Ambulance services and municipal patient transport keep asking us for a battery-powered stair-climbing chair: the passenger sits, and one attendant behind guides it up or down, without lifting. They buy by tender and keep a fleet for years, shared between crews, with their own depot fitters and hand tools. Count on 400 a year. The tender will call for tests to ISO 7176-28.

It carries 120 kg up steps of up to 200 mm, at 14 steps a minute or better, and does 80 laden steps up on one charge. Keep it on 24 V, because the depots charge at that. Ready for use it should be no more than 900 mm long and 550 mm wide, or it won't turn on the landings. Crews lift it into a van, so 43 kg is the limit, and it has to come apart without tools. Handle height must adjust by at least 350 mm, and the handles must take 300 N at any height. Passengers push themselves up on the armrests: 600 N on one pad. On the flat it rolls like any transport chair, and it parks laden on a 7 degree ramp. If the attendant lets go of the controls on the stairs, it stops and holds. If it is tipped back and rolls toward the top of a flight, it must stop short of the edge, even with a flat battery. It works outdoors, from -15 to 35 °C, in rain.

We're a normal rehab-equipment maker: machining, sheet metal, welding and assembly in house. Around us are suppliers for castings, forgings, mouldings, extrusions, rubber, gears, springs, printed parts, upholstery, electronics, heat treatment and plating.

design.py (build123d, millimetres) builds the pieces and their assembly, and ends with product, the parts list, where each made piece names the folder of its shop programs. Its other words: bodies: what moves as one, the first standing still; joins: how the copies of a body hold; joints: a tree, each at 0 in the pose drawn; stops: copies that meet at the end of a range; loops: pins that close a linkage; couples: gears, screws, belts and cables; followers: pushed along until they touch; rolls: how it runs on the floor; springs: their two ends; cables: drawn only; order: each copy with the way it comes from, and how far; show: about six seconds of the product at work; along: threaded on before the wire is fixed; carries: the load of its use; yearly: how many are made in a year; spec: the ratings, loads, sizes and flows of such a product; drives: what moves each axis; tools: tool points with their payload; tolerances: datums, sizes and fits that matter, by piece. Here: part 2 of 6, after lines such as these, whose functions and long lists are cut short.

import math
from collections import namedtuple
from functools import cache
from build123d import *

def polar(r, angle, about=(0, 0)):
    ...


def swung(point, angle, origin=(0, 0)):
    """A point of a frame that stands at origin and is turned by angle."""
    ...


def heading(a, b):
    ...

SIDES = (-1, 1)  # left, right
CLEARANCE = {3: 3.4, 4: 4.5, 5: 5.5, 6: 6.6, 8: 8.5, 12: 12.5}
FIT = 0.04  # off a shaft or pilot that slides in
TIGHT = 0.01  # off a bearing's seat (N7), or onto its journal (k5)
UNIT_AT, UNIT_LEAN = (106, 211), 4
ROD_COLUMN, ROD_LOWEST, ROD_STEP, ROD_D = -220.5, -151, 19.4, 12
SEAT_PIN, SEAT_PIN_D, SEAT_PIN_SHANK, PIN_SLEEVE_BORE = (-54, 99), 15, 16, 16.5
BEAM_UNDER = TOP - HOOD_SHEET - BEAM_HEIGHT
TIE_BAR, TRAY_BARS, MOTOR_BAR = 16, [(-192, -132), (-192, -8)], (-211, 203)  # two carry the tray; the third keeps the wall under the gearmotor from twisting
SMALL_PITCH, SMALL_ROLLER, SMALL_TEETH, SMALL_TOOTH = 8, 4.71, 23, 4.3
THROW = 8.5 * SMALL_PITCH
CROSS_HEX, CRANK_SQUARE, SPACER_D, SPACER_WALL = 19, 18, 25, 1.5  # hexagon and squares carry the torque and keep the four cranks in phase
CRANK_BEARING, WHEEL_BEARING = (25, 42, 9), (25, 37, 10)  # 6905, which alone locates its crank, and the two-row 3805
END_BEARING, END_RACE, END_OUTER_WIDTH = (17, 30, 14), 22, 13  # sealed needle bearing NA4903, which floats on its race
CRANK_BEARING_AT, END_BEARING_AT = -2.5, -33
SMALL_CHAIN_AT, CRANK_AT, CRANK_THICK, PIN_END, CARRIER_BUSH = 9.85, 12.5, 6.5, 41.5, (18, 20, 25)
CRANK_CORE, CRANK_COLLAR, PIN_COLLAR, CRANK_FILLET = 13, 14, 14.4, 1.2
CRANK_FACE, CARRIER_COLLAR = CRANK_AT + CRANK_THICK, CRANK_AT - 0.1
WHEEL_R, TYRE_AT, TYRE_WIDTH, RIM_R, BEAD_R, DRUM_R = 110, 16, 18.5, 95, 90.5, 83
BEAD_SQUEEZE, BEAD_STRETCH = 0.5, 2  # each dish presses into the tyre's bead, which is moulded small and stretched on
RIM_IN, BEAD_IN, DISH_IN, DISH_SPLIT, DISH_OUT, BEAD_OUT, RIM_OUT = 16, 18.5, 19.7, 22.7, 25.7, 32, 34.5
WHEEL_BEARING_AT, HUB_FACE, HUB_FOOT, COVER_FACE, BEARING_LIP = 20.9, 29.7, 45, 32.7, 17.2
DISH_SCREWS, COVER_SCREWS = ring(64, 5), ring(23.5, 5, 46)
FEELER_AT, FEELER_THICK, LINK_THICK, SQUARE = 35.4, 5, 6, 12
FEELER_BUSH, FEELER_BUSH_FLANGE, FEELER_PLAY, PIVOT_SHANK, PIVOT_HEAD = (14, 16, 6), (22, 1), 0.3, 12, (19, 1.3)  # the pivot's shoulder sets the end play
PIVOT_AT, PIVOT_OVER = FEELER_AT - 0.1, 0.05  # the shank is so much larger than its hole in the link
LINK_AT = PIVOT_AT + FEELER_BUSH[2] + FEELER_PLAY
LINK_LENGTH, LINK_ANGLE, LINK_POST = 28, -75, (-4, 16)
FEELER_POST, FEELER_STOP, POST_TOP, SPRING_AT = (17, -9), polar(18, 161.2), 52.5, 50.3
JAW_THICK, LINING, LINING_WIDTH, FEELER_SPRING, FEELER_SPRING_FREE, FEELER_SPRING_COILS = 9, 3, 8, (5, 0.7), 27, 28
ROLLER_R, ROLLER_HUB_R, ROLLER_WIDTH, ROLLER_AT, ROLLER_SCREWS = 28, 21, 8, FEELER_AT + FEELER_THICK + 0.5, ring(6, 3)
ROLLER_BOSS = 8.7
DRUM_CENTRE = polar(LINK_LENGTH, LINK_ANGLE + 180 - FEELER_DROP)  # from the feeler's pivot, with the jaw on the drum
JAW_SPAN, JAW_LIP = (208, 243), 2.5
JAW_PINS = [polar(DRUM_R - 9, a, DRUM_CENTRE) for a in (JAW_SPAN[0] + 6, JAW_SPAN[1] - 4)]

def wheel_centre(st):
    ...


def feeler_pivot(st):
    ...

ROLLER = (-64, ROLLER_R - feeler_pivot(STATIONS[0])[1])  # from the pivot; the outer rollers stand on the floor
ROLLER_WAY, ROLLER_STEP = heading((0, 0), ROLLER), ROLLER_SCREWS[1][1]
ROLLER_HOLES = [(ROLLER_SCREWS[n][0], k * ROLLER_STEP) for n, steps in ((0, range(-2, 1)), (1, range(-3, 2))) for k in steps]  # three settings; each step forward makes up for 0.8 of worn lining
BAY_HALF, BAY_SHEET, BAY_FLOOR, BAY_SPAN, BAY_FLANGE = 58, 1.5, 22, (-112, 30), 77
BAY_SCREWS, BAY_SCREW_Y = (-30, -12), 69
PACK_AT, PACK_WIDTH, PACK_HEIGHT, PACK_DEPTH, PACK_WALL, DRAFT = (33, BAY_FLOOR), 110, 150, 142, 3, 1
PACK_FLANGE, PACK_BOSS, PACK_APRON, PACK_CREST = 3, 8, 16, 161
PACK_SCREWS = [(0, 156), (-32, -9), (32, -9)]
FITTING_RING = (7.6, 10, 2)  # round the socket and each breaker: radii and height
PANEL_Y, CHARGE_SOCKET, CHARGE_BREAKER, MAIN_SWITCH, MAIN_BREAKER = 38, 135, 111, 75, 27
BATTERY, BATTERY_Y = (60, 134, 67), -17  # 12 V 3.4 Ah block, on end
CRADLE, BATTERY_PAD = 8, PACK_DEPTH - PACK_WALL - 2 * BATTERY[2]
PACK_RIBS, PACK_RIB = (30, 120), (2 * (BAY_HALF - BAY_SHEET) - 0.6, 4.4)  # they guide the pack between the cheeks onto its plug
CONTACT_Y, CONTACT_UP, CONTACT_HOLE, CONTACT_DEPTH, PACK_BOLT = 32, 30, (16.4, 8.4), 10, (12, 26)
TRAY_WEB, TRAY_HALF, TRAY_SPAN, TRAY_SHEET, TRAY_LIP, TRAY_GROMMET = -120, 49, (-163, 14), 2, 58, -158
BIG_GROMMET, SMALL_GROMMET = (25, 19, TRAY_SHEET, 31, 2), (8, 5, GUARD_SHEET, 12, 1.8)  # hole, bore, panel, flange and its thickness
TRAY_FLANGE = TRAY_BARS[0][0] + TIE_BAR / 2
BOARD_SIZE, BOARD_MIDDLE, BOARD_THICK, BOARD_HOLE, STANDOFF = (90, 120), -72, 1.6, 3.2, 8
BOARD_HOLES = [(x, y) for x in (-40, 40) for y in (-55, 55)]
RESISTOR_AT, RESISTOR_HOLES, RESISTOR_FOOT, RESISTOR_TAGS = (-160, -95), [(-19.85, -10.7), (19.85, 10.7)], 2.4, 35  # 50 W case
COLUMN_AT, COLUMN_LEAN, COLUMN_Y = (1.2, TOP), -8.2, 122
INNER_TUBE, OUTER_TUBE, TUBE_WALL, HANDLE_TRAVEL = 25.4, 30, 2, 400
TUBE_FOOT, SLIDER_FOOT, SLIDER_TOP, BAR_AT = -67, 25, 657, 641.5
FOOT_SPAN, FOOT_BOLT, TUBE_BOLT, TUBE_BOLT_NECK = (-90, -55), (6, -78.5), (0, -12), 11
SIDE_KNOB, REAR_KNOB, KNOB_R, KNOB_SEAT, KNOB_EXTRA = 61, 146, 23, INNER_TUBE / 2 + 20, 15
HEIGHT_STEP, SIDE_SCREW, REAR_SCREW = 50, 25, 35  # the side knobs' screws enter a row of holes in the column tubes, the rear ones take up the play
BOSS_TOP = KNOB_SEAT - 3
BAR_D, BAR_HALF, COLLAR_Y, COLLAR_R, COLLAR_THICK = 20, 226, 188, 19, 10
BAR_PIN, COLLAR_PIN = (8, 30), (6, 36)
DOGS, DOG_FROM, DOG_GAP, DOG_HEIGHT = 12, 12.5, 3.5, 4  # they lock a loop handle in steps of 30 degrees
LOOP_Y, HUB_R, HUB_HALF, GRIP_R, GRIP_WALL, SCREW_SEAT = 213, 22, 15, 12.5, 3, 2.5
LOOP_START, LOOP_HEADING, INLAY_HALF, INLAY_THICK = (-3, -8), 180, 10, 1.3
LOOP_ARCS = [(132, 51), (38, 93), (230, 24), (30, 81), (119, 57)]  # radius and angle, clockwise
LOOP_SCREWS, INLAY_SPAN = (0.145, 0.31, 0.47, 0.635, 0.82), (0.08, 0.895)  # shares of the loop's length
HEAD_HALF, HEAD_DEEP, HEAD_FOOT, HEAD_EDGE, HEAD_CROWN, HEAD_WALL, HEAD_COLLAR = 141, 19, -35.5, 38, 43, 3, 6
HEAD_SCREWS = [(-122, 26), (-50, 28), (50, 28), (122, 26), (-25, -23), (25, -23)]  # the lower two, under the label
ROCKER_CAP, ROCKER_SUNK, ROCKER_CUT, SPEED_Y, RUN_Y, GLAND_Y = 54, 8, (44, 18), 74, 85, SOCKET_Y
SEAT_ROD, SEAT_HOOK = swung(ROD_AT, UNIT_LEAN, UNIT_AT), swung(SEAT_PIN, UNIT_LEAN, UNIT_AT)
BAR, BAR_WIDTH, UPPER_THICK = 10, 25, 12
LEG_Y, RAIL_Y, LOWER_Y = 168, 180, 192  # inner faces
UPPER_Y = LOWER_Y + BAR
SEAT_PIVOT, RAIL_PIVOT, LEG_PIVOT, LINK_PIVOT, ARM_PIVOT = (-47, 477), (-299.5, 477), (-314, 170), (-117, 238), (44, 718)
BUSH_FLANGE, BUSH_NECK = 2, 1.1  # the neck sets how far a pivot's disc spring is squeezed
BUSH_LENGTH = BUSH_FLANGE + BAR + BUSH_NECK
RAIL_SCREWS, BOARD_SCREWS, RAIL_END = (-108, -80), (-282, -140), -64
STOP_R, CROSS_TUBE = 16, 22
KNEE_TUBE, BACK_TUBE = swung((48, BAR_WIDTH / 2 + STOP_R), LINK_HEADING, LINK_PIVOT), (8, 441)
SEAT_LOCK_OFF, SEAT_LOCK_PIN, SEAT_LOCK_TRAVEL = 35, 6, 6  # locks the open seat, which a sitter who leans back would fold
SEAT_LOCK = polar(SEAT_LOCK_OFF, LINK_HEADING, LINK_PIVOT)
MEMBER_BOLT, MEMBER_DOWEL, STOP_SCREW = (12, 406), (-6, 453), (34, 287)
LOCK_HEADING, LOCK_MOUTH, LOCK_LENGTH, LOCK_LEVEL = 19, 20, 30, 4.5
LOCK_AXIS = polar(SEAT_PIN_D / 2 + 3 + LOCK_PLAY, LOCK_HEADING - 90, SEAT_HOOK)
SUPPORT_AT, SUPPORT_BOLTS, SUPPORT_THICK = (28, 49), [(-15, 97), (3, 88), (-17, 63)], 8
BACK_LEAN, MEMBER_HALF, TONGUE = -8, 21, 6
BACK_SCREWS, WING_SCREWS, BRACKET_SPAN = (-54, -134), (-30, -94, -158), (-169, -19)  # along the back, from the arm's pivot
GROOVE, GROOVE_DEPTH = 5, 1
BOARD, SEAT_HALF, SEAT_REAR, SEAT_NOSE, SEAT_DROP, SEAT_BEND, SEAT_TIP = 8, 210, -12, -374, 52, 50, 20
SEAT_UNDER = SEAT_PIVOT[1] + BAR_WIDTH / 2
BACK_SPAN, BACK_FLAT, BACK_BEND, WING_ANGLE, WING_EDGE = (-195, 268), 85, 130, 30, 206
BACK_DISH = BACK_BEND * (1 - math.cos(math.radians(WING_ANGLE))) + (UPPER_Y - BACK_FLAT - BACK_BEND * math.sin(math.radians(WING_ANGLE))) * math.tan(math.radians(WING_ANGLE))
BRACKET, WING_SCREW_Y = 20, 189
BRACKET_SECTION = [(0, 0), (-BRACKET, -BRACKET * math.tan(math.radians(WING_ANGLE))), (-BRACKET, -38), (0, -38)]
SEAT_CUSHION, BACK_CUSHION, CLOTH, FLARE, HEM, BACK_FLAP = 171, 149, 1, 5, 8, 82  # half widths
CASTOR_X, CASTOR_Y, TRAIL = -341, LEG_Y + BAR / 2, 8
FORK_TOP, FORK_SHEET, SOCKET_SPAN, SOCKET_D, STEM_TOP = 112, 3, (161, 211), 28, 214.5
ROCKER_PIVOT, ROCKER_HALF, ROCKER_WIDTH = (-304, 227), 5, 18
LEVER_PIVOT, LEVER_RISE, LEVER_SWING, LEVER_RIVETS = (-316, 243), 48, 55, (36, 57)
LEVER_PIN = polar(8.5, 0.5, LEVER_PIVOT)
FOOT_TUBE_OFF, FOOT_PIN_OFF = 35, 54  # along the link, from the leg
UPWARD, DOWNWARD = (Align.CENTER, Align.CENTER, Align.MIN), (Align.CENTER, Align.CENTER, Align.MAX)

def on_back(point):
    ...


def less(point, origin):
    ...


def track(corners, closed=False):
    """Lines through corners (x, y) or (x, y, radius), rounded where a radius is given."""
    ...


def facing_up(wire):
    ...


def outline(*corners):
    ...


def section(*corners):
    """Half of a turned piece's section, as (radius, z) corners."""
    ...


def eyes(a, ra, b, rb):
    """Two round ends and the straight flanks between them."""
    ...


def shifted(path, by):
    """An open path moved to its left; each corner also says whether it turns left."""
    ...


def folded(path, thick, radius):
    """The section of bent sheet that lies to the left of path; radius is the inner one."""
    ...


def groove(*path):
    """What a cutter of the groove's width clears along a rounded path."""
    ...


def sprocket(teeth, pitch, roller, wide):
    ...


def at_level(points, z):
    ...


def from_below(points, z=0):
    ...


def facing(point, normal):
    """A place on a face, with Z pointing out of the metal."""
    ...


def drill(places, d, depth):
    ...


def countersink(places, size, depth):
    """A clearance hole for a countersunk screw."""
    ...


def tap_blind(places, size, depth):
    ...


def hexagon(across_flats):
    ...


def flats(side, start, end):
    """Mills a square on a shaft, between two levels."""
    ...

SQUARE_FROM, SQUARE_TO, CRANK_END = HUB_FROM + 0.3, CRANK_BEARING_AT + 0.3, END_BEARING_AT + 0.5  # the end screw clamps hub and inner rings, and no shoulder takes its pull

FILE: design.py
def crank_journal():
    """The turned shaft, to the arm's outer face."""
    r, journal, collar, foot = (CRANK_BEARING[0] + TIGHT) / 2, (END_BEARING[0] - TIGHT) / 2, CRANK_BEARING_AT + CRANK_BEARING[2], CRANK_COLLAR + CRANK_FILLET + 0.2
    with BuildPart(mode=Mode.PRIVATE) as shaft:
        revolve(section((0, CRANK_END), (journal - 0.5, CRANK_END), (journal, CRANK_END + 0.5), (journal, SQUARE_FROM), (r - 2, SQUARE_FROM), (r, SQUARE_FROM + 2), (r, collar), (CRANK_COLLAR, collar),
                        (CRANK_COLLAR, CRANK_AT, CRANK_FILLET), (foot, CRANK_AT), (foot, CRANK_FACE), (0, CRANK_FACE)), Axis.Z)
        tap_blind(from_below([(0, 0)], CRANK_END), 8, 16)
    return shaft.part


CLIP_AT = WHEEL_BEARING_AT + WHEEL_BEARING[2]


def wheel_pin():
    """The turned pin, from the arm's inner face."""
    r, bore, foot = WHEEL_BEARING[0] / 2, CARRIER_BUSH[1] / 2, PIN_COLLAR + CRANK_FILLET + 0.2
    with BuildPart(mode=Mode.PRIVATE) as pin:  # groove for a circlip DIN 471 25
        revolve(section((bore, CRANK_AT), (foot, CRANK_AT), (foot, CRANK_FACE), (PIN_COLLAR, CRANK_FACE, CRANK_FILLET), (PIN_COLLAR, WHEEL_BEARING_AT), (r, WHEEL_BEARING_AT), (r, CLIP_AT), (11.95, CLIP_AT),
                        (11.95, CLIP_AT + 1.3), (r, CLIP_AT + 1.3), (r, PIN_END - 0.5), (r - 0.5, PIN_END), (bore + 0.4, PIN_END), (bore, PIN_END - 0.4)), Axis.Z)
    return pin.part


def crank_arm_outline():
    return outline((-16, -20, 15), (THROW + 20, -20, 20), (THROW + 20, 20, 20), (-16, 20, 15))


def crank_core():
    """Hollows the shaft's head, so that the casting freezes toward its gate."""
    r, top = CRANK_CORE / 2, CRANK_FACE + 1
    with BuildPart(mode=Mode.PRIVATE) as core:
        revolve(section((0, CRANK_BEARING_AT), (r, CRANK_BEARING_AT, 4), (r, top), (0, top)), Axis.Z)
    return core.part


@cache
def make_crankshaft():
    """Shaft, arm and wheel pin are one casting; the square clocks the arm to the sprocket's teeth."""
    with BuildPart() as crank:
        add(crank_journal())
        flats(CRANK_SQUARE - 2 * FIT, SQUARE_FROM, SQUARE_TO)
        extrude(Pos(0, 0, CRANK_AT) * crank_arm_outline(), amount=CRANK_THICK)
        drill([Pos(THROW, 0, PIN_END)], CARRIER_BUSH[1], PIN_END)
        add(Pos(THROW, 0) * wheel_pin())
        add(crank_core(), mode=Mode.SUBTRACT)
    return crank.part


# ---------------------------------------------------------------- wheels and edge brakes

@cache
def make_outer_dish():
    seat = (WHEEL_BEARING[1] - TIGHT) / 2
    with BuildPart() as dish:
        revolve(section((seat, DISH_SPLIT), (BEAD_R, DISH_SPLIT), (BEAD_R, BEAD_OUT), (RIM_R, BEAD_OUT), (RIM_R, RIM_OUT - 0.5), (RIM_R - 0.5, RIM_OUT), (DRUM_R, RIM_OUT),
                        (DRUM_R, DISH_OUT), (HUB_FOOT, DISH_OUT), (HUB_FOOT - (HUB_FACE - DISH_OUT) / math.tan(math.radians(30)), HUB_FACE), (seat + 0.4, HUB_FACE), (seat, HUB_FACE - 0.4)), Axis.Z)
        countersink(at_level(DISH_SCREWS, DISH_OUT), 3, DISH_OUT - DISH_SPLIT)
        drill(at_level(COVER_SCREWS, HUB_FACE), 3, HUB_FACE - DISH_SPLIT)
    return dish.part


@cache
def make_inner_dish():
    seat, recess = WHEEL_BEARING[1] / 2 + FIT, DRUM_R + 2.5
    with BuildPart() as dish:
        revolve(section((BEARING_LIP, DISH_IN), (recess, DISH_IN, 0.8), (recess, RIM_IN + 0.5), (recess + 0.5, RIM_IN), (RIM_R - 0.5, RIM_IN), (RIM_R, RIM_IN + 0.5), (RIM_R, BEAD_IN), (BEAD_R, BEAD_IN), (BEAD_R, DISH_SPLIT),
                        (seat, DISH_SPLIT), (seat, WHEEL_BEARING_AT), (BEARING_LIP, WHEEL_BEARING_AT)), Axis.Z)
        drill(at_level(DISH_SCREWS, DISH_SPLIT), 3, DISH_SPLIT - DISH_IN)
    return dish.part


@cache
def make_tyre():
    out, bead_in, bead_out = TYRE_AT + TYRE_WIDTH, BEAD_IN - BEAD_SQUEEZE, BEAD_OUT + BEAD_SQUEEZE
    bore, seat = BEAD_R - BEAD_STRETCH, RIM_R - BEAD_STRETCH
    with BuildPart() as tyre:
        revolve(section((bore, bead_in), (seat, bead_in), (seat, TYRE_AT, 0.8), (WHEEL_R, TYRE_AT, 5), (WHEEL_R, out, 5), (seat, out, 0.8), (seat, bead_out), (bore, bead_out)), Axis.Z)
    return tyre.part


@cache
def make_hub_cover():
    """Its low crown closes over the bearing and the circlip."""
    seat, bore, room, crown = WHEEL_BEARING[1] / 2 + FIT, WHEEL_BEARING[0] / 2 + 0.5, CLIP_AT + 1.6, COVER_FACE + 1.3
    with BuildPart() as cover:
        revolve(section((seat, HUB_FACE), (28, HUB_FACE), (28, COVER_FACE - 0.5), (27.5, COVER_FACE), (19.5, COVER_FACE), (16, crown), (bore, crown), (bore, room), (BEARING_LIP, room),
                        (BEARING_LIP, CLIP_AT + 0.1), (seat, CLIP_AT + 0.1)), Axis.Z)
        countersink(at_level(COVER_SCREWS, COVER_FACE), 3, COVER_FACE - HUB_FACE)
    return cover.part


@cache
def make_carrier_shaft():
    """In one with its sprocket; the step sensor sees the boss behind the teeth."""
    r, top, boss, collar = (CARRIER_BUSH[0] - FIT) / 2, LINK_AT + LINK_THICK - 0.4, 2.2, CARRIER_COLLAR
    with BuildPart() as shaft:
        revolve(section((0, boss), (15.5, boss), (16, boss + 0.5), (16, SMALL_CHAIN_AT), (11, SMALL_CHAIN_AT), (11, collar), (r, collar), (r, top - 1), (r - 1, top), (0, top)), Axis.Z)
        add(Pos(0, 0, SMALL_CHAIN_AT) * sprocket(SMALL_TEETH, SMALL_PITCH, SMALL_ROLLER, SMALL_TOOTH))
        flats(SQUARE - 2 * FIT, LINK_AT, top)
        tap_blind([Pos(0, 0, top)], 6, 13)
    return shaft.part


@cache
def make_carrier_link():
    with BuildPart() as link:
        with BuildSketch():
            add(eyes((0, 0), 11, (LINK_LENGTH, 0), 11))
            add(eyes((2, 0), 10, LINK_POST, 5))
            Rectangle(SQUARE, SQUARE, mode=Mode.SUBTRACT)
        extrude(amount=LINK_THICK)
        drill([Pos(LINK_LENGTH, 0, LINK_THICK)], PIVOT_SHANK, LINK_THICK)
        drill([Pos(*LINK_POST, LINK_THICK)], 4, LINK_THICK)
    return link.part


@cache
def make_feeler_arm():
    at_roller = lambda x, y, *r: (*swung((x, y), ROLLER_WAY, ROLLER), *r)
    with BuildPart() as arm:
        extrude(outline((-19, 12, 8), (-36, -11, 32), (-67, -5, 3), (-71, -18, 3), at_roller(-21, -21, 6), at_roller(13, -21, 10), at_roller(13, 14, 11), (-26, -47, 30), (-5, -21, 20), (25, -19, 4), (17, 12, 10)), amount=FEELER_THICK)
        drill([Pos(0, 0, FEELER_THICK)], FEELER_BUSH[1], FEELER_THICK)
        drill(at_level([FEELER_POST, FEELER_STOP, *JAW_PINS], FEELER_THICK), 4, FEELER_THICK)
        drill(at_level([at_roller(*p) for p in ROLLER_HOLES], FEELER_THICK), 3, FEELER_THICK)
        drill([Pos(-29, -22, FEELER_THICK)], 7, FEELER_THICK)
    return arm.part


def feeler_pivot_blank(stock=0):
    """Z counts from under its head; stock is left on both diameters for grinding."""
    r, shank, shoulder, head = (FEELER_BUSH[0] - FIT) / 2 + stock, (PIVOT_SHANK + PIVOT_OVER) / 2 + stock, LINK_AT - PIVOT_AT, PIVOT_HEAD[0] / 2
    end = shoulder + LINK_THICK
    with BuildPart(mode=Mode.PRIVATE) as pin:
        revolve(section((0, -PIVOT_HEAD[1]), (head - 0.4, -PIVOT_HEAD[1]), (head, 0.4 - PIVOT_HEAD[1]), (head, 0), (r, 0), (r, shoulder - 0.3 - stock), (r - 0.3 - stock, shoulder), (shank, shoulder),
                        (shank, end - 0.5 - stock), (shank - 0.5 - stock, end), (0, end)), Axis.Z)
    return pin.part


@cache
def make_feeler_pivot():
    """Passes the arm's bush from behind, and is pressed into the link up to its shoulder."""
    with BuildPart() as pin:
        add(feeler_pivot_blank())
    return pin.part


def jaw_sector(inner, outer, span=JAW_SPAN):
    """Part of a ring about the drum's centre."""
    with BuildSketch(mode=Mode.PRIVATE) as sector:
        with Locations(DRUM_CENTRE):
            Circle(outer)
            Circle(inner, mode=Mode.SUBTRACT)
        add(outline(DRUM_CENTRE, *(polar(100, a, DRUM_CENTRE) for a in span)), mode=Mode.INTERSECT)
    return sector.sketch


@cache
def make_brake_jaw():
    with BuildPart() as jaw:  # located on the feeler arm by two pins, and welded to it
        with BuildSketch():
            add(jaw_sector(DRUM_R - 15, DRUM_R - LINING))
            add(jaw_sector(DRUM_R - 15, DRUM_R - LINING + 1, (JAW_SPAN[1], JAW_SPAN[1] + JAW_LIP)))  # the drum drags the lining against this lip
        extrude(amount=JAW_THICK)
        drill(at_level(JAW_PINS, JAW_THICK), 4, JAW_THICK)
    return jaw.part


@cache
def make_roller_boss():
    with BuildPart() as boss:
        revolve(section((0, 0), (9.5, 0), (9.9, 0.4), (9.9, ROLLER_BOSS - 2), (14, ROLLER_BOSS - 2), (14, ROLLER_BOSS - 0.5), (13.5, ROLLER_BOSS), (0, ROLLER_BOSS)), Axis.Z)
        countersink(at_level(ROLLER_SCREWS, ROLLER_BOSS), 3, ROLLER_BOSS)
    return boss.part


TYRE_STRETCH = 0.5  # the tyre is moulded small and stretched onto its hub
TYRE_RIB = [(ROLLER_HUB_R - deep, ROLLER_WIDTH / 2 + z) for deep, z in ((0, -2), (1, -2), (1, 2), (0, 2))]


@cache
def make_roller_hub():
    with BuildPart() as hub:
        revolve(section((10, 0), (ROLLER_HUB_R, 0), *TYRE_RIB, (ROLLER_HUB_R, ROLLER_WIDTH), (14.5, ROLLER_WIDTH), (14.5, ROLLER_WIDTH - 2), (10, ROLLER_WIDTH - 2)), Axis.Z)
    return hub.part


@cache
def make_roller_tyre():
    bore = [(r - TYRE_STRETCH, z) for r, z in ((ROLLER_HUB_R, ROLLER_WIDTH), *TYRE_RIB[::-1], (ROLLER_HUB_R, 0))]
    with BuildPart() as tyre:
        revolve(section((ROLLER_R, 0, 3), (ROLLER_R, ROLLER_WIDTH, 3), *bore), Axis.Z)
    return tyre.part


def spring_posts(st):
    return swung(LINK_POST, LINK_ANGLE, wheel_centre(st)), swung(FEELER_POST, st.drop, feeler_pivot(st))


SPRING_HOOK = 2  # from the middle of a post to the spring's end


def feeler_spring_length(st):
    return math.dist(*spring_posts(st)) - 2 * SPRING_HOOK


@cache
def make_spring(outer, wire, length):
    with BuildPart() as spring:
        Cylinder(outer / 2, length, align=UPWARD)
        Hole(outer / 2 - wire)
    return spring.part


# ---------------------------------------------------------------- battery pack and controller

@cache
def make_bay_cheek():
    """X outward, Y up, Z along the bay from its middle."""
    middle, under = sum(BAY_SPAN) / 2, BAY_FLOOR - 2 * BAY_SHEET
    with BuildPart() as cheek:
        extrude(folded([(BAY_HALF - 20, under), (BAY_HALF, under), (BAY_HALF, BEAM_UNDER - BAY_SHEET), (BAY_FLANGE, BEAM_UNDER - BAY_SHEET)], BAY_SHEET, BAY_SHEET), amount=BAY_SPAN[1] - middle, both=True)
        drill([facing((BAY_SCREW_Y, BEAM_UNDER, s * (u - middle)), (0, 1, 0)) for u in BAY_SCREWS for s in SIDES], CLEARANCE[5], BAY_SHEET)
    return cheek.part


CONTACT_AT = swung((-PACK_DEPTH, CONTACT_UP), -DRAFT, PACK_AT)
BAY_TAB = CONTACT_AT[0] - 5


@cache
def make_bay_floor():
    under = BAY_FLOOR - BAY_SHEET
    with BuildPart() as floor:
        extrude(folded([(BAY_TAB - BAY_SHEET, CONTACT_AT[1] + 14), (BAY_TAB - BAY_SHEET, under), (BAY_SPAN[1] - 1, under)], BAY_SHEET, BAY_SHEET), amount=BAY_HALF - 2 * BAY_SHEET - 0.5, both=True)
        with BuildSketch(Plane((BAY_TAB, CONTACT_AT[1], -CONTACT_Y), (0, 0, 1), (1, 0, 0))):
            Rectangle(*CONTACT_HOLE)
        extrude(amount=-BAY_SHEET, mode=Mode.SUBTRACT)
        drill([facing((PACK_BOLT[0], BAY_FLOOR, -PACK_BOLT[1]), (0, 1, 0))], CLEARANCE[4], BAY_SHEET)
    return floor.part


def pack_body(inset):
    """The case's skin, or with an inset the room in it; the rim lies on z = 0."""
    with BuildPart() as body:
        with BuildSketch(Plane.XY.rotated((0, 180, 0))):
            with Locations((0, PACK_HEIGHT / 2)):
                RectangleRounded(PACK_WIDTH - 2 * inset, PACK_HEIGHT - 2 * inset, 4.5 - inset)
        extrude(amount=PACK_DEPTH - inset, taper=DRAFT)
    return body.part


def pack_face(top):
    half = PACK_WIDTH / 2 + 1
    return outline((-half, -PACK_APRON, 2), (half, -PACK_APRON, 2), (half, top, 2), (-half, top, 2))


@cache
def make_pack_case():
    with BuildPart() as case:
        add(pack_body(0))
        with BuildSketch():
            with Locations(*[(0, height) for height in PACK_RIBS]):
                Rectangle(*PACK_RIB)
        extrude(amount=-PACK_DEPTH, taper=DRAFT / 2)
        with BuildSketch():
            for edge, inside in ((-PACK_APRON, 2), (PACK_CREST, PACK_HEIGHT - 2)):
                add(outline((-44, edge, 3), (44, edge, 3), (44, inside), (-44, inside)))
        extrude(amount=-PACK_FLANGE)
        with Locations(*at_level(PACK_SCREWS, -PACK_FLANGE)):
            Cone(3.7, 4, PACK_BOSS, align=DOWNWARD)
        add(pack_body(PACK_WALL), mode=Mode.SUBTRACT)
        drill(at_level(PACK_SCREWS, 0), 2.8, PACK_FLANGE + PACK_BOSS)
        with Locations((CONTACT_Y, CONTACT_UP, -PACK_DEPTH)):
            Box(*CONTACT_HOLE, 10, mode=Mode.SUBTRACT)
        under = swung((PACK_BOLT[0] - PACK_AT[0], 0), DRAFT)
        drill([facing((PACK_BOLT[1], under[1], under[0]), (0, -math.cos(math.radians(DRAFT)), math.sin(math.radians(-DRAFT))))], 5, PACK_WALL + 1)
    return case.part


PANEL_HOLES = [(CHARGE_SOCKET, 8.2), (CHARGE_BREAKER, 10.2), (MAIN_SWITCH, 20.2), (MAIN_BREAKER, 10.2)]


@cache
def make_pack_panel():
    with BuildPart() as panel:
        extrude(pack_face(PACK_CREST), amount=PACK_WALL)
        with Locations((PANEL_Y, MAIN_SWITCH, PACK_WALL)):  # guard round the main switch
            Cone(16.5, 16.2, 8, align=UPWARD)
            Cone(14, 14.4, 8, align=UPWARD, mode=Mode.SUBTRACT)
        with Locations(*[(PANEL_Y, height, PACK_WALL) for height in (CHARGE_SOCKET, CHARGE_BREAKER, MAIN_BREAKER)]):
            Cone(FITTING_RING[1], FITTING_RING[1] - 0.3, FITTING_RING[2], align=UPWARD)
            Cone(FITTING_RING[0], FITTING_RING[0] + 0.3, FITTING_RING[2], align=UPWARD, mode=Mode.SUBTRACT)
        for height, d in PANEL_HOLES:
            drill([Pos(PANEL_Y, height, PACK_WALL)], d, PACK_WALL)
        drill(at_level(PACK_SCREWS, PACK_WALL), 3.8, PACK_WALL)
    return panel.part


@cache
def make_pack_grip():
    half = PACK_WIDTH / 2 + 2
    with BuildPart() as grip:
        extrude(outline((half, 1, 1), (-half, 1, 1), (-half, -PACK_APRON - 1, 2), (0, -PACK_APRON - 9, 280), (half, -PACK_APRON - 1, 2)), amount=PACK_WALL)
        drill(at_level(PACK_SCREWS[1:], PACK_WALL), 3.8, PACK_WALL)
    return grip.part


@cache
def make_battery_cradle():
    with BuildPart() as cradle:
        with BuildSketch():
            RectangleRounded(PACK_WIDTH - 2 * PACK_WALL - 2, PACK_HEIGHT - 2 * PACK_WALL - 2, 2)
            with Locations((BATTERY_Y, 0)):
                Rectangle(*BATTERY[:2], mode=Mode.SUBTRACT)
            with Locations((34, 0)):
                RectangleRounded(24, 122, 4, mode=Mode.SUBTRACT)
        extrude(amount=CRADLE)
    return cradle.part


@cache
def make_battery_pad():
    with BuildPart() as pad:
        Box(BATTERY[0] - 10, BATTERY[1] - 20, BATTERY_PAD, align=UPWARD)
    return pad.part


@cache
def make_controller_tray():
    """X across, Y forward, Z up."""
    web, flange, low, high = -TRAY_WEB, -TRAY_FLANGE, TRAY_SPAN[0] + 2 * TRAY_SHEET, TRAY_SPAN[1] - 3 * TRAY_SHEET
    with BuildPart() as tray:
        hat = folded([(-BAY_FLANGE, flange - TRAY_SHEET), (-TRAY_HALF, flange - TRAY_SHEET), (-TRAY_HALF, web), (TRAY_HALF, web), (TRAY_HALF, flange - TRAY_SHEET), (BAY_FLANGE, flange - TRAY_SHEET)], TRAY_SHEET, TRAY_SHEET)
        extrude(Pos(0, 0, low) * hat, amount=high - low)
        for lip in ([(web, low), (web, TRAY_SPAN[0] - 2), (web + TRAY_LIP, TRAY_SPAN[0] - 2)], [(web + TRAY_LIP, TRAY_SPAN[1]), (web, TRAY_SPAN[1]), (web, high)]):
            extrude(Plane.YZ * folded(lip, TRAY_SHEET, TRAY_SHEET), amount=TRAY_HALF - 3 * TRAY_SHEET, both=True)
        drill([Pos(0, -TRAY_GROMMET, TRAY_SPAN[1])], BIG_GROMMET[0], TRAY_SHEET)
        drill([facing((s * BAY_SCREW_Y, flange, v), (0, 1, 0)) for _, v in TRAY_BARS for s in SIDES], CLEARANCE[5], TRAY_SHEET)
        drill([facing((x, web, BOARD_MIDDLE + y), (0, -1, 0)) for x, y in BOARD_HOLES], 4.2, TRAY_SHEET)
        drill([facing((TRAY_HALF, -u, v), (1, 0, 0)) for u, v in (swung(p, 90, RESISTOR_AT) for p in RESISTOR_HOLES)], CLEARANCE[3], TRAY_SHEET)
    return tray.part


@cache
def make_control_board():
    with BuildPart() as board:
        Box(*BOARD_SIZE, BOARD_THICK, align=UPWARD)
        drill(at_level(BOARD_HOLES, BOARD_THICK), BOARD_HOLE, BOARD_THICK)
    return board.part

# ---------------------------------------------------------------- handle

@cache
def make_column_tube():
    length = BAR_AT - (BAR_D - 2 * FIT) / 2 - TUBE_FOOT
    with BuildPart() as tube:
        Cylinder(INNER_TUBE / 2, length, align=UPWARD)
        Hole(INNER_TUBE / 2 - TUBE_WALL)
        drill([facing((INNER_TUBE / 2, 0, TUBE_BOLT[1] - TUBE_FOOT), (1, 0, 0))], CLEARANCE[8], INNER_TUBE)
        drill([facing((INNER_TUBE / 2, 0, SIDE_KNOB + lift - TUBE_FOOT), (1, 0, 0)) for lift in range(0, HANDLE_TRAVEL + 1, HEIGHT_STEP)], CLEARANCE[8], 5)
    return tube.part


@cache
def make_sliding_tube(side):
    """X across, Y forward, Z up the column."""
    r = OUTER_TUBE / 2
    with BuildPart() as tube:
        Cylinder(r, SLIDER_TOP - SLIDER_FOOT, align=UPWARD)
        Hole(r - TUBE_WALL)
        drill([facing((side * r, 0, SIDE_KNOB - SLIDER_FOOT), (side, 0, 0)), facing((0, -r, REAR_KNOB - SLIDER_FOOT), (0, -1, 0))], 12, 6)
        drill([facing((r, 0, BAR_AT - SLIDER_FOOT), (1, 0, 0))], BAR_D, OUTER_TUBE)
        drill([facing((0, r, BAR_AT - SLIDER_FOOT), (0, 1, 0))], BAR_PIN[0], OUTER_TUBE)
    return tube.part


@cache
def make_knob_boss():
    """Z counts from the tube's axis."""
    r = OUTER_TUBE / 2
    with BuildPart() as boss:
        revolve(section((4, r - TUBE_WALL + 0.1), (5.95, r - TUBE_WALL + 0.1), (5.95, r), (7, r), (7, BOSS_TOP - 0.5), (6.5, BOSS_TOP), (4, BOSS_TOP)), Axis.Z)
    return boss.part


def lobes(r):
    """Three round lobes that reach r from the middle."""
    tip, flank = 0.42 * r, 1.5 * r
    off = -(r - tip) / 2 + math.sqrt((flank - tip) ** 2 - 0.75 * (r - tip) ** 2)
    edges = []
    for turn in (0, 120, 240):
        centre, near, far = polar(off, turn + 240), polar(r - tip, turn), polar(r - tip, turn + 120)
        a, b = polar(flank, heading(centre, near), centre), polar(flank, heading(centre, far), centre)
        edges += [Edge.make_three_point_arc(a, polar(flank, turn + 60, centre), b), Edge.make_three_point_arc(swung(b, -120), polar(r, turn), a)]
    return facing_up(Wire(edges))


KNOB_RIM, KNOB_TOP = KNOB_SEAT - 6, KNOB_SEAT + 10


def knob_body(extra):
    with BuildPart() as body:
        extrude(Pos(0, 0, KNOB_RIM + extra) * lobes(KNOB_R), amount=KNOB_TOP - KNOB_RIM, taper=2)
        fillet(body.edges().group_by(Axis.Z)[-1], 3)
    return body.part


@cache
def make_knob(extra):
    """Z counts from the tube's axis; the rear knobs have a longer neck with four rings."""
    rim, top, seat = KNOB_RIM + extra, KNOB_TOP + extra, KNOB_SEAT + extra
    rings = [(9.8 + 0.35 * k + out, 17.5 + 4 * (k + 1)) for k in range(4 * bool(extra)) for out in (0.06, 0.35)]  # steps, so that they draw
    with BuildPart() as knob:
        add(knob_body(extra))
        extrude(Pos(0, 0, rim) * lobes(KNOB_R - 3), amount=top - rim - 3, taper=2, mode=Mode.SUBTRACT)
        revolve(section((7.9, 17.5), (9.8, 17.5), *rings, (10.6 + extra / 15, top - 2), (0, top - 2), (0, seat - 3), (7.4, seat - 3)), Axis.Z)
        drill([Pos(0, 0, top)], 16, 3)
        extrude(Pos(0, 0, seat) * hexagon(13), amount=top - seat, taper=-0.6, mode=Mode.SUBTRACT)
        drill([Pos(0, 0, seat)], 8.2, 4)
    return knob.part


CAP_BEAD = 1.6


@cache
def make_cap(d):
    """A soft plug; its bead is squeezed in a hole of diameter d."""
    r = d / 2 + FIT
    with BuildPart() as cap:
        revolve(section((0, 0), (r - 0.4, 0), (r + 0.25, CAP_BEAD - 0.8), (r + 0.25, CAP_BEAD), (r, CAP_BEAD + 0.3), (r, 3, 0.5), (0, 3)), Axis.Z)
    return cap.part


@cache
def make_handle_bar():
    r = BAR_D / 2 - FIT
    with BuildPart() as bar:
        revolve(section((0, -BAR_HALF), (r - 0.8, -BAR_HALF), (r, 0.8 - BAR_HALF), (r, BAR_HALF - 0.8), (r - 0.8, BAR_HALF), (0, BAR_HALF)), Axis.Z)
        tap_blind([facing((0, 0, s * BAR_HALF), (0, 0, s)) for s in SIDES], 8, 20)
        for y, (d, _) in ((COLUMN_Y, BAR_PIN), (COLLAR_Y + COLLAR_THICK / 2, COLLAR_PIN)):
            drill([facing((r, 0, s * y), (1, 0, 0)) for s in SIDES], d, BAR_D)
    return bar.part


def dogs(play=0):
    """A ring on a hub's face, parted by slots of even width."""
    with BuildSketch(mode=Mode.PRIVATE) as crown:
        Circle(COLLAR_R + play)
        Circle(DOG_FROM - play, mode=Mode.SUBTRACT)
        with PolarLocations(0, DOGS):
            Rectangle(COLLAR_R + 1, DOG_GAP - play, align=(Align.MIN, Align.CENTER), mode=Mode.SUBTRACT)
    return crown.sketch


@cache
def make_handle_collar():
    with BuildPart() as collar:
        revolve(section((BAR_D / 2, 0), (COLLAR_R - 1, 0), (COLLAR_R, 1), (COLLAR_R, COLLAR_THICK), (BAR_D / 2, COLLAR_THICK)), Axis.Z)
        extrude(Pos(0, 0, COLLAR_THICK) * dogs(), amount=DOG_HEIGHT)
        drill([facing((COLLAR_R, 0, COLLAR_THICK / 2), (1, 0, 0))], COLLAR_PIN[0], 2 * COLLAR_R)
    return collar.part


@cache
def loop_line():
    """The middle line of a loop handle, about its hub."""
    point, way, arcs = LOOP_START, LOOP_HEADING, []
    for r, turn in LOOP_ARCS:
        centre = polar(r, way - 90, point)
        arcs.append(Edge.make_three_point_arc(point, polar(r, way + 90 - turn / 2, centre), polar(r, way + 90 - turn, centre)))
        point, way = polar(r, way + 90 - turn, centre), way - turn
    return Wire(arcs)


def round_loop(profile, start=0, end=1):
    """A profile (X to the outside of the loop, Y across it) carried round the loop, arc by arc."""
    total, point, way, run, solids = loop_line().length, LOOP_START, LOOP_HEADING, 0, []
    for r, turn in LOOP_ARCS:
        centre, length = polar(r, way - 90, point), r * math.radians(turn)
        a, b = (turn * min(max((share * total - run) / length, 0), 1) for share in (start, end))
        plane = Plane((*polar(r, way + 90 - a, centre), 0), (*polar(1, way + 90 - a), 0), (*polar(1, way - a), 0))
        solids.append(Solid.revolve((plane * profile).face(), b - a, Axis((*centre, 0), (0, 0, -1))))
        point, way, run = polar(r, way + 90 - turn, centre), way - turn, run + length
    return solids


def half_round(r):
    return facing_up(Wire([Edge.make_three_point_arc((r, 0), (0, r), (-r, 0)), Edge.make_line((-r, 0), (r, 0))]))


LOOP_BOSSES = [tuple(loop_line() @ share)[:2] for share in LOOP_SCREWS]
PLUG_SEAT = GRIP_R - 2.2


@cache
def make_handle_half(side):
    """The left half takes the screws' heads, the right half their threads."""
    with BuildPart() as half:
        add(round_loop(half_round(GRIP_R)))
        add(round_loop(half_round(GRIP_R - GRIP_WALL)), mode=Mode.SUBTRACT)
        Cone(HUB_R, HUB_R - 0.4, HUB_HALF, align=UPWARD)
        revolve(section((13.2, 0), (HUB_R - 3, 0), (HUB_R - 3.3, HUB_HALF - DOG_HEIGHT - 3), (13.5, HUB_HALF - DOG_HEIGHT - 3)), Axis.Z, mode=Mode.SUBTRACT)
        with Locations(*LOOP_BOSSES):
            Cone(5.6 if side < 0 else 3.8, 5.8 if side < 0 else 4, GRIP_R - 2.2, align=UPWARD)
        Cone(BAR_D / 2 + 0.1, BAR_D / 2 + 0.3, HUB_HALF, align=UPWARD, mode=Mode.SUBTRACT)
        extrude(Pos(0, 0, HUB_HALF) * Rot(0, 0, UNIT_LEAN + COLUMN_LEAN) * dogs(0.35), amount=-DOG_HEIGHT - 0.2, taper=0.7, mode=Mode.SUBTRACT)
        drill(at_level(LOOP_BOSSES, GRIP_R), 8, GRIP_R - PLUG_SEAT)
        if side < 0:
            with Locations(*at_level(LOOP_BOSSES, SCREW_SEAT)):
                Cone(3.5, 3.65, PLUG_SEAT - SCREW_SEAT, align=UPWARD, mode=Mode.SUBTRACT)
            drill(at_level(LOOP_BOSSES, SCREW_SEAT), 3.8, SCREW_SEAT)
        else:
            drill(from_below(LOOP_BOSSES), 2.8, 8)
            mirror(about=Plane.XZ, mode=Mode.REPLACE)
    return half.part


@cache
def make_grip_inlay(side):
    """The soft strip that the fingers close on, for one half of a loop."""
    with BuildSketch() as profile:
        Circle(GRIP_R + INLAY_THICK)
        Circle(GRIP_R, mode=Mode.SUBTRACT)
        Rectangle(2 * GRIP_R, INLAY_HALF, align=(Align.MAX, Align.MIN), mode=Mode.INTERSECT)
    with BuildPart() as inlay:
        add(round_loop(profile.sketch, *INLAY_SPAN))
        if side > 0:
            mirror(about=Plane.XZ, mode=Mode.REPLACE)
    return inlay.part


CLAMP_HEIGHT, CLAMP_SEAT = 20, 4


@cache
def make_handle_clamp():
    with BuildPart() as clamp:
        revolve(section((4.1, 0), (HUB_R - 0.4, 0), (HUB_R, CLAMP_HEIGHT), (20, CLAMP_HEIGHT), (20, CLAMP_HEIGHT - 2.5), (18.9, CLAMP_HEIGHT - 2.5), (18.6, CLAMP_SEAT), (10, CLAMP_SEAT), (9.8, CLAMP_SEAT + 6), (4.1, CLAMP_SEAT + 6)), Axis.Z)
        extrude(Pos(0, 0, CLAMP_SEAT) * hexagon(13), amount=6, mode=Mode.SUBTRACT)
    return clamp.part


HEAD_ARCH = (HEAD_HALF ** 2 + (HEAD_CROWN - HEAD_EDGE) ** 2) / 2 / (HEAD_CROWN - HEAD_EDGE)
SPEED_PLACE = Pos(0, HEAD_CROWN - HEAD_ARCH) * Rot(0, 0, -math.degrees(SPEED_Y / HEAD_ARCH)) * Pos(0, HEAD_ARCH) * Rot(-90, 0, 0)
HEAD_BORES = [(RUN_Y, 16.2), (GLAND_Y, 12.2)]


@cache
def head_body(inset):
    """Half of the head, or with an inset the room in it: X across, Y up from the bar, Z away from the seam."""
    half, r = HEAD_HALF + 3, HEAD_DEEP - inset
    with BuildPart() as body:
        with BuildSketch():
            with BuildLine():
                edge = HEAD_CROWN - HEAD_ARCH + math.sqrt((HEAD_ARCH - inset) ** 2 - half ** 2)
                ThreePointArc((half, edge), (0, HEAD_CROWN - inset), (-half, edge))
                Polyline((-half, edge), (-half, HEAD_FOOT + inset), (half, HEAD_FOOT + inset), (half, edge))
            make_face()
            with Locations((0, HEAD_CROWN)):
                Rectangle(ROCKER_CAP + 0.4 + 2 * inset, 2 * (ROCKER_SUNK + inset), mode=Mode.SUBTRACT)
        extrude(amount=r, taper=1.5)
        with BuildSketch(Plane.XZ):
            with Locations((0, -1)):
                SlotCenterToCenter(2 * (HEAD_HALF - HEAD_DEEP - 1), 2 * (r + 1))
        extrude(amount=100, both=True, mode=Mode.INTERSECT)
        for s in () if inset else SIDES:  # a collar round each tube
            extrude(Plane.XZ.offset(-HEAD_FOOT - 2) * Pos(s * COLUMN_Y, 0) * half_round(OUTER_TUBE / 2 + HEAD_WALL), amount=HEAD_COLLAR + 2, dir=(0, -1, 0))
        split(bisect_by=Plane((0, HEAD_FOOT - HEAD_COLLAR, 0), z_dir=(0, *polar(1, -3))))
    return body.part


HEAD_PLUG_SEAT = HEAD_DEEP - 2.2


@cache
def make_head_shell(rear):
    with BuildPart() as shell:
        add(head_body(0))
        add(head_body(HEAD_WALL), mode=Mode.SUBTRACT)
        with Locations(*HEAD_SCREWS):
            Cone(5.6 if rear else 3.8, 5.9 if rear else 4.1, HEAD_DEEP - 2.2, align=UPWARD)
        drill([facing((s * COLUMN_Y, HEAD_FOOT - HEAD_COLLAR, 0), (0, -1, 0)) for s in SIDES], OUTER_TUBE, HEAD_COLLAR + 5)
        drill([facing((s * HEAD_HALF, 0, 0), (s, 0, 0)) for s in SIDES], BAR_D + 0.2, 10)
        for y, d in HEAD_BORES:
            drill([facing((y, HEAD_FOOT, 0), (0, -1, 0))], d, 5)
        drill([SPEED_PLACE], 10.2, 5)
        wide, deep = ROCKER_CUT[0] / 2, ROCKER_CUT[1] / 2
        extrude(Plane.XZ.offset(ROCKER_SUNK - HEAD_CROWN) * outline((-wide - 0.3, 0), (wide + 0.3, 0), (wide, deep), (-wide, deep)), amount=5, mode=Mode.SUBTRACT)
        if rear:
            drill(at_level(HEAD_SCREWS, HEAD_DEEP), 8, HEAD_DEEP - HEAD_PLUG_SEAT)
            with Locations(*at_level(HEAD_SCREWS, HEAD_WALL)):
                Cone(3.5, 3.75, HEAD_PLUG_SEAT - HEAD_WALL, align=UPWARD, mode=Mode.SUBTRACT)
            drill(at_level(HEAD_SCREWS, HEAD_WALL), 3.8, HEAD_WALL)
        else:
            with Locations(*HEAD_SCREWS):
                Cone(1.45, 1.3, HEAD_DEEP - HEAD_WALL, align=UPWARD, mode=Mode.SUBTRACT)
            mirror(about=Plane.YZ, mode=Mode.REPLACE)
    return shell.part


# ---------------------------------------------------------------- seat frame

@cache
def make_lower_member(side):
    with BuildPart() as member:
        with BuildSketch():
            add(outline((-16, 461, 5), (2, 386, 50), (19, 333, 28), (-204, 208, 46), (-28, 83, 10), (-28, 53, 6), (-3, 52, 6), (24, 96, 4), (-118, 202), (13, 279.5, 8), (30, 275, 4), (70, 295, 3),
                        (36, 394, 50), (24, 440, 20), (26, 461, 5)))
            add(eyes(SEAT_ROD, ROD_D / 2 + 0.1, polar(30, -3, SEAT_ROD), ROD_D / 2 + 0.1), mode=Mode.SUBTRACT)
            add(eyes(SEAT_HOOK, SEAT_PIN_D / 2 + 0.1, polar(30, -50, SEAT_HOOK), SEAT_PIN_D / 2 + 0.1), mode=Mode.SUBTRACT)
        extrude(amount=BAR)
        for path in (((12, 380), (28, 329, 36), (-189, 207, 38), (-54, 111)), ((32, 384), (52, 326)), ((11, 287), (-136, 202, 11), (-41, 132))):
            extrude(Pos(0, 0, BAR) * groove(*path), amount=-GROOVE_DEPTH, mode=Mode.SUBTRACT)
        drill(at_level([LINK_PIVOT, KNEE_TUBE], BAR), CLEARANCE[8], BAR)
        countersink(at_level([BACK_TUBE], BAR), 8, BAR)
        drill(at_level([MEMBER_BOLT], BAR), 8, BAR)
        drill(at_level([MEMBER_DOWEL, *SUPPORT_BOLTS], BAR), 6, BAR)
        drill(at_level([STOP_SCREW], BAR), 4, BAR)
        drill([facing((*polar(LOCK_MOUTH + 2, LOCK_HEADING, LOCK_AXIS), LOCK_LEVEL), (*polar(1, LOCK_HEADING), 0))], 6, LOCK_LENGTH + 4)
        if side > 0:
            drill(from_below([SEAT_LOCK]), SEAT_LOCK_PIN + 1, SEAT_LOCK_TRAVEL)
            mirror(about=Plane.XZ, mode=Mode.REPLACE)
    return member.part


def upper_groove():
    return groove(on_back((-12, -226)), (*on_back((-12, -35)), 7), (*on_back((13, -35)), 7), (*on_back((13, -280)), 30), (25, 402))


@cache
def make_upper_member(side):
    x, z = SEAT_PIVOT
    crest = ARM_PIVOT[1] + MEMBER_HALF
    rear_corner = on_back((MEMBER_HALF, MEMBER_HALF * math.tan(math.radians((90 - BACK_LEAN) / 2))))
    front_corner = on_back((-MEMBER_HALF, MEMBER_HALF * math.tan(math.radians((90 + BACK_LEAN) / 2))))
    front_foot = on_back((-MEMBER_HALF, -234.9))
    with BuildPart() as member:
        extrude(outline((rear_corner[0], crest, MEMBER_HALF), (front_corner[0], crest, 1), (front_foot[0], z + 11.5, 10), (x - 13, z + 11.5, 12), (x - 13, z - 13, 12), (-27, z - 15, 12), (-1, 386, 1), (35, 397, 1),
                        (*on_back((MEMBER_HALF, -280)), 25)), amount=UPPER_THICK)
        extrude(Pos(0, 0, UPPER_THICK) * outline(*(on_back(p) for p in ((-30, -23), (30, -23), (30, 40), (-30, 40)))), amount=TONGUE - UPPER_THICK, mode=Mode.SUBTRACT)
        extrude(Pos(0, 0, UPPER_THICK) * upper_groove(), amount=-GROOVE_DEPTH, mode=Mode.SUBTRACT)
        drill(at_level([SEAT_PIVOT, MEMBER_BOLT], UPPER_THICK), CLEARANCE[8], UPPER_THICK)
        drill(at_level([ARM_PIVOT], TONGUE), 8, TONGUE)
        countersink(at_level([on_back((9, b)) for b in BACK_SCREWS], UPPER_THICK), 6, UPPER_THICK)
        drill(from_below([MEMBER_DOWEL]), 6, 7)
        if side > 0:
            mirror(about=Plane.XZ, mode=Mode.REPLACE)
    return member.part


@cache
def make_support_plate():
    with BuildPart() as plate:
        extrude(outline((-27, 123, 3), (-12, 123, 5), (24, 97, 6), (54, 40, 14), (18, 28, 14), (-27, 54, 10)), amount=SUPPORT_THICK)
        drill(at_level(SUPPORT_BOLTS, SUPPORT_THICK), CLEARANCE[6], SUPPORT_THICK)
        drill(at_level([SUPPORT_AT], SUPPORT_THICK), 8, SUPPORT_THICK)
    return plate.part


PLUG_COLLAR, PLUG_STEM, PLUG_PIN = 14, 24, 26


@cache
def make_cross_tube():
    half = LOWER_Y - PLUG_COLLAR
    with BuildPart() as tube:
        Cylinder(CROSS_TUBE / 2, 2 * half)
        Hole(CROSS_TUBE / 2 - TUBE_WALL)
        drill([facing((CROSS_TUBE / 2, 0, s * (LOWER_Y - PLUG_PIN)), (1, 0, 0)) for s in SIDES], CLEARANCE[5], 5)
    return tube.part


@cache
def make_tube_end(r):
    """Plugs a cross tube; on the knee tube its collar is the links' stop."""
    stem, end = CROSS_TUBE / 2 - TUBE_WALL - 0.1, PLUG_COLLAR + PLUG_STEM
    with BuildPart() as plug:
        revolve(section((0, 0), (r - 0.5, 0), (r, 0.5), (r, PLUG_COLLAR - 0.5), (r - 0.5, PLUG_COLLAR), (stem, PLUG_COLLAR), (stem, end - 1), (stem - 1, end), (0, end)), Axis.Z)
        tap_blind(from_below([(0, 0)]), 8, 17)
        drill([facing((stem, 0, PLUG_PIN), (1, 0, 0))], 5, 2 * stem)
    return plug.part


@cache
def make_pivot_bush():
    shoulder = BUSH_FLANGE + BAR - 0.4
    with BuildPart() as bush:
        revolve(section((4.1, 0), (10, 0), (10, BUSH_FLANGE), (6 - FIT, BUSH_FLANGE), (6 - FIT, shoulder - 0.5), (5.5, shoulder), (5.5, BUSH_LENGTH), (4.1, BUSH_LENGTH)), Axis.Z)
    return bush.part


def bar_outline(length):
    return eyes((0, 0), BAR_WIDTH / 2, (length, 0), BAR_WIDTH / 2)


@cache
def make_rail_plate():
    with BuildPart() as plate:
        extrude(eyes((0, 0), 12, (RAIL_SCREWS[0] - SEAT_PIVOT[0], 0), 12), amount=BAR)
        drill([Pos(0, 0, BAR)], 12, BAR)
        drill([Pos(x - SEAT_PIVOT[0], 0, BAR) for x in RAIL_SCREWS], 6, BAR)
    return plate.part


@cache
def make_seat_rail():
    half, end = BAR_WIDTH / 2, RAIL_END - RAIL_PIVOT[0]
    with BuildPart() as rail:
        extrude(outline((-half, -half, half), (end, -half, 6), (end, half, 1), (-half, half, half)), amount=BAR)
        drill([Pos(0, 0, BAR)], CLEARANCE[8], BAR)
        drill([Pos(x - RAIL_PIVOT[0], 0, BAR) for x in RAIL_SCREWS], CLEARANCE[6], BAR)
        tap_blind([facing((x - RAIL_PIVOT[0], half, BAR / 2), (0, 1, 0)) for x in BOARD_SCREWS], 5, 14)
    return rail.part


@cache
def make_seat_brace():
    with BuildPart() as brace:
        Box(BAR, BAR_WIDTH, 2 * RAIL_Y)
    return brace.part


@cache
def make_front_leg():
    """About its lower pivot, upright as it stands."""
    here, nose = lambda p: less(p, LEG_PIVOT), CASTOR_X + SOCKET_D / 2
    with BuildPart() as leg:
        with BuildSketch():
            add(eyes((0, 0), BAR_WIDTH / 2, here(RAIL_PIVOT), BAR_WIDTH / 2 - 0.5))
            add(outline(*map(here, ((nose, SOCKET_SPAN[0] + 1), (LEG_PIVOT[0], SOCKET_SPAN[0] + 1), (LEG_PIVOT[0], SOCKET_SPAN[1] - 1), (nose, SOCKET_SPAN[1] - 1)))))
        extrude(amount=BAR)
        drill(at_level([(0, 0), here(RAIL_PIVOT)], BAR), 12, BAR)
        drill(at_level([here(ROCKER_PIVOT), here(LEVER_PIVOT)], BAR), 4.1, BAR)
        drill(at_level([here(LEVER_PIN)], BAR), 3, BAR)
    return leg.part


@cache
def make_lower_link():
    length = math.dist(LEG_PIVOT, LINK_PIVOT)
    with BuildPart() as link:
        extrude(bar_outline(length), amount=BAR)
        drill(at_level([(0, 0), (FOOT_TUBE_OFF, 0)], BAR), CLEARANCE[8], BAR)
        drill([Pos(FOOT_PIN_OFF, 0, BAR)], CLEARANCE[5], BAR)
        drill([Pos(length - SEAT_LOCK_OFF, 0, BAR)], 10, BAR)  # M10 x 1; only the right link has a lock in it
        drill([Pos(length, 0, BAR)], 12, BAR)
    return link.part


# ---------------------------------------------------------------- seat, back and armrests

def seat_line(lift=0, beyond=0):
    """The seat board's underside from its nose to its rear edge, or a line lift above it."""
    corner = SEAT_BEND * math.tan(math.radians(SEAT_DROP / 2))
    knee = (SEAT_NOSE - corner, SEAT_UNDER)
    line = [polar(corner + SEAT_TIP + beyond, 180 + SEAT_DROP, knee), knee, (SEAT_REAR + beyond, SEAT_UNDER)]
    nose, knee, rear = (p[:2] for p in shifted(line, lift))
    return [nose, (*knee, SEAT_BEND + lift), rear]


@cache
def make_seat_board():
    nose = seat_line()[0]
    with BuildPart() as board:
        extrude(folded(seat_line(), BOARD, SEAT_BEND), amount=SEAT_HALF, both=True)
        top = Plane((0, SEAT_UNDER + BOARD, 0), (1, 0, 0), (0, 1, 0))
        tip = Plane((*nose, 0), (*polar(1, SEAT_DROP), 0), (*polar(1, SEAT_DROP + 90), 0))
        for s in SIDES:
            extrude(top * outline((0, s * (LOWER_Y - 2)), (-50, s * (LOWER_Y - 2), 6), (-62, s * (SEAT_HALF + 5)), (0, s * (SEAT_HALF + 5))), amount=-BOARD, mode=Mode.SUBTRACT)
            extrude(tip * outline((-1, s * (SEAT_HALF + 1)), (-1, s * (SEAT_HALF - 17)), (0, s * (SEAT_HALF - 17)), (0, s * SEAT_HALF, 16), (17, s * SEAT_HALF), (17, s * (SEAT_HALF + 1))), amount=BOARD, mode=Mode.SUBTRACT)
        countersink([facing((x, SEAT_UNDER + BOARD, s * (RAIL_Y + BAR / 2)), (0, 1, 0)) for x in BOARD_SCREWS for s in SIDES], 5, BOARD)
    return board.part


def back_line(lift=0, beyond=0):
    """The back board's rear face as (across, forward of the members' front edge), or a line lift in front of it."""
    knee = BACK_FLAT + BACK_BEND * math.tan(math.radians(WING_ANGLE / 2))
    tip = polar((WING_EDGE - knee) / math.cos(math.radians(WING_ANGLE)) + beyond, WING_ANGLE, (knee, -BACK_DISH))
    line = shifted([(-tip[0], tip[1]), (-knee, -BACK_DISH), (knee, -BACK_DISH), tip], lift)
    return [(x, y, (BACK_BEND - lift) * (k in (1, 2))) for k, (x, y, _) in enumerate(line)]


def on_wing(side, height, lift=0):
    """A place on a wing where a screw holds it, with Z pointing to the sitter."""
    forward = polar(1, 90 + WING_ANGLE)
    x, y = polar(lift, 90 + WING_ANGLE, (WING_SCREW_Y, (WING_SCREW_Y - UPPER_Y) * math.tan(math.radians(WING_ANGLE))))
    return facing((side * x, y, height), (side * forward[0], forward[1], 0))


@cache
def make_back_board():
    """X across, Y forward, Z up from the arms' pivot."""
    low, high = BACK_SPAN
    with BuildPart() as board:
        extrude(Pos(0, 0, low) * folded([p[:2] for p in back_line()], BOARD, BACK_BEND - BOARD), amount=high - low)
        tip = back_line()[-1]
        for s in SIDES:
            wing = Plane((s * tip[0], tip[1], 0), (0, 0, 1), (-s * math.sin(math.radians(WING_ANGLE)), math.cos(math.radians(WING_ANGLE)), 0))
            trim = [(-8, -5), (-8, 0), (-4, 0), (-4, 22, 10), (44, 22, 14), (50, 8, 8), (high, 30, 25), (high, 60), (high + 5, 60), (high + 5, -5)]  # (up, inward from the edge)
            extrude(wing * outline(*((p[0], -s * p[1], *p[2:]) for p in trim)), amount=BOARD, dir=wing.z_dir, mode=Mode.SUBTRACT)
        countersink([on_wing(s, b, BOARD) for s in SIDES for b in WING_SCREWS], 5, BOARD)
        drill([facing((s * 30, -BACK_DISH, b), (0, -1, 0)) for s in SIDES for b in (124, 180)], 4, BOARD)  # for a headrest
    return board.part


@cache
def make_back_bracket():
    """As for the right side: X outward from the member's inner face, Y forward of its front edge, Z up from its middle."""
    middle = sum(BRACKET_SPAN) / 2
    with BuildPart() as bracket:
        extrude(outline(*BRACKET_SECTION), amount=BRACKET_SPAN[1] - middle, both=True)
        drill([facing((0, -MEMBER_HALF - 9, b - middle), (1, 0, 0)) for b in BACK_SCREWS], 6, BRACKET)
        tap_blind([Pos(-UPPER_Y, 0, -middle) * on_wing(1, b) for b in WING_SCREWS], 5, 12)
    return bracket.part


SEAT_CREST = [(4, 0), (20, 10, 40), (52, 27, 80), (110, 38, 200), (176, 36, 300), (276, 26, 400), (415, 24, 19), (427, 0.5)]  # side bolsters: (along the board, above it)
BACK_CREST = [(8, 0.5), (21, 35, 24), (90, 47, 150), (165, 33, 150), (225, 16, 150), (442, 15, 17), (455, 0.5)]


def on_seat_board(run, across_it, lift):
    line = track(seat_line(BOARD))
    point, way = line @ (run / line.length), line % (run / line.length)
    return Vector(point.X - lift * way.Y, point.Y + lift * way.X, across_it)


def on_back_board(run, across_it, lift):
    """X up, Y forward, Z across."""
    r, out = BACK_BEND - BOARD, max(abs(across_it) - BACK_FLAT, 0)
    bent = min(out, r * math.sin(math.radians(WING_ANGLE)))
    return Vector(BACK_SPAN[0] + run, BOARD - BACK_DISH + r - math.sqrt(r * r - bent * bent) + (out - bent) * math.tan(math.radians(WING_ANGLE)) + lift, across_it)


def under_seat(span=SEAT_CUSHION + 30):
    """All that lies under the seat board's top."""
    line = seat_line(BOARD, 60)
    return extrude(outline(*line, (line[-1][0], 330), (line[0][0], 330)), amount=span, both=True)


def behind_back(margin=40):
    """All that lies behind the back board's front."""
    line = back_line(BOARD, 30)
    return extrude(Plane.ZY.offset(margin - BACK_SPAN[0]) * outline(*line, (line[-1][0], -150), (line[0][0], -150)), amount=BACK_SPAN[0] - BACK_SPAN[1] - 2 * margin)


Cushion = namedtuple("Cushion", "crest half middle on board sink")
CUSHIONS = {"seat": Cushion(SEAT_CREST, SEAT_CUSHION, 0.85, on_seat_board, under_seat, 6), "back": Cushion(BACK_CREST, BACK_CUSHION, 0.85, on_back_board, behind_back, 40)}


def dome(points):
    spacing = [155, 265, 335, 380, 415, 445, 475, 495, 509, 520]
    return Edge.make_spline(points, parameters=[v / 1000 for v in (*(-v for v in spacing[::-1]), 0, *spacing)])


@cache
def cushion_rows(which):
    """Sections across a cushion's foam, as (place along the board, height, points)."""
    crest, half, middle, on = CUSHIONS[which][:4]
    line, count = track(crest), 56
    shape = [(1 + FLARE / half, 0), (1 + 0.4 * FLARE / half, 0.035), (1, 0.16), (0.99, 0.38), (0.97, 0.68), (0.93, 0.92), (0.86, 1), (0.76, 0.8 + 0.2 * middle), (0.6, 0.35 + 0.65 * middle), (0.35, 0.05 + 0.95 * middle)]
    shape += [(0, middle), *((-out, rise) for out, rise in shape[::-1])]
    stations = [line @ (k / count - 0.11 * math.sin(2 * math.pi * k / count)) for k in range(count + 1)]  # closer at the ends
    return [(p.X, p.Y, [on(p.X, out * half, rise * p.Y) for out, rise in shape]) for p in stations]


@cache
def foam_body(which):
    """The foam, reaching on into its board."""
    (_, half, _, on, _, sink), rows = CUSHIONS[which], []
    for run, _, points in cushion_rows(which):
        face = dome([on(run, half + FLARE, -0.4), *points[1:-1], on(run, -half - FLARE, -0.4)])
        rows.append(Wire([face, *Wire.make_polygon([face @ 1, on(run, -half - FLARE, -sink), on(run, half + FLARE, -sink), face @ 0], close=False).edges()]))
    return Solid.make_loft(rows)


def foam_limits(which):
    """Leaves out the foam's feather edges, which are too thin to mould."""
    on, run = CUSHIONS[which].on, next(run for run, high, _ in cushion_rows(which) if high > 4)
    return Plane(on(run - 0.3, 0, 0), (0, 0, 1), on(run, 0, 0) - on(run - 0.3, 0, 0)) * Box(2 * CUSHIONS[which].half - 2, 900, 600, align=UPWARD, mode=Mode.PRIVATE)
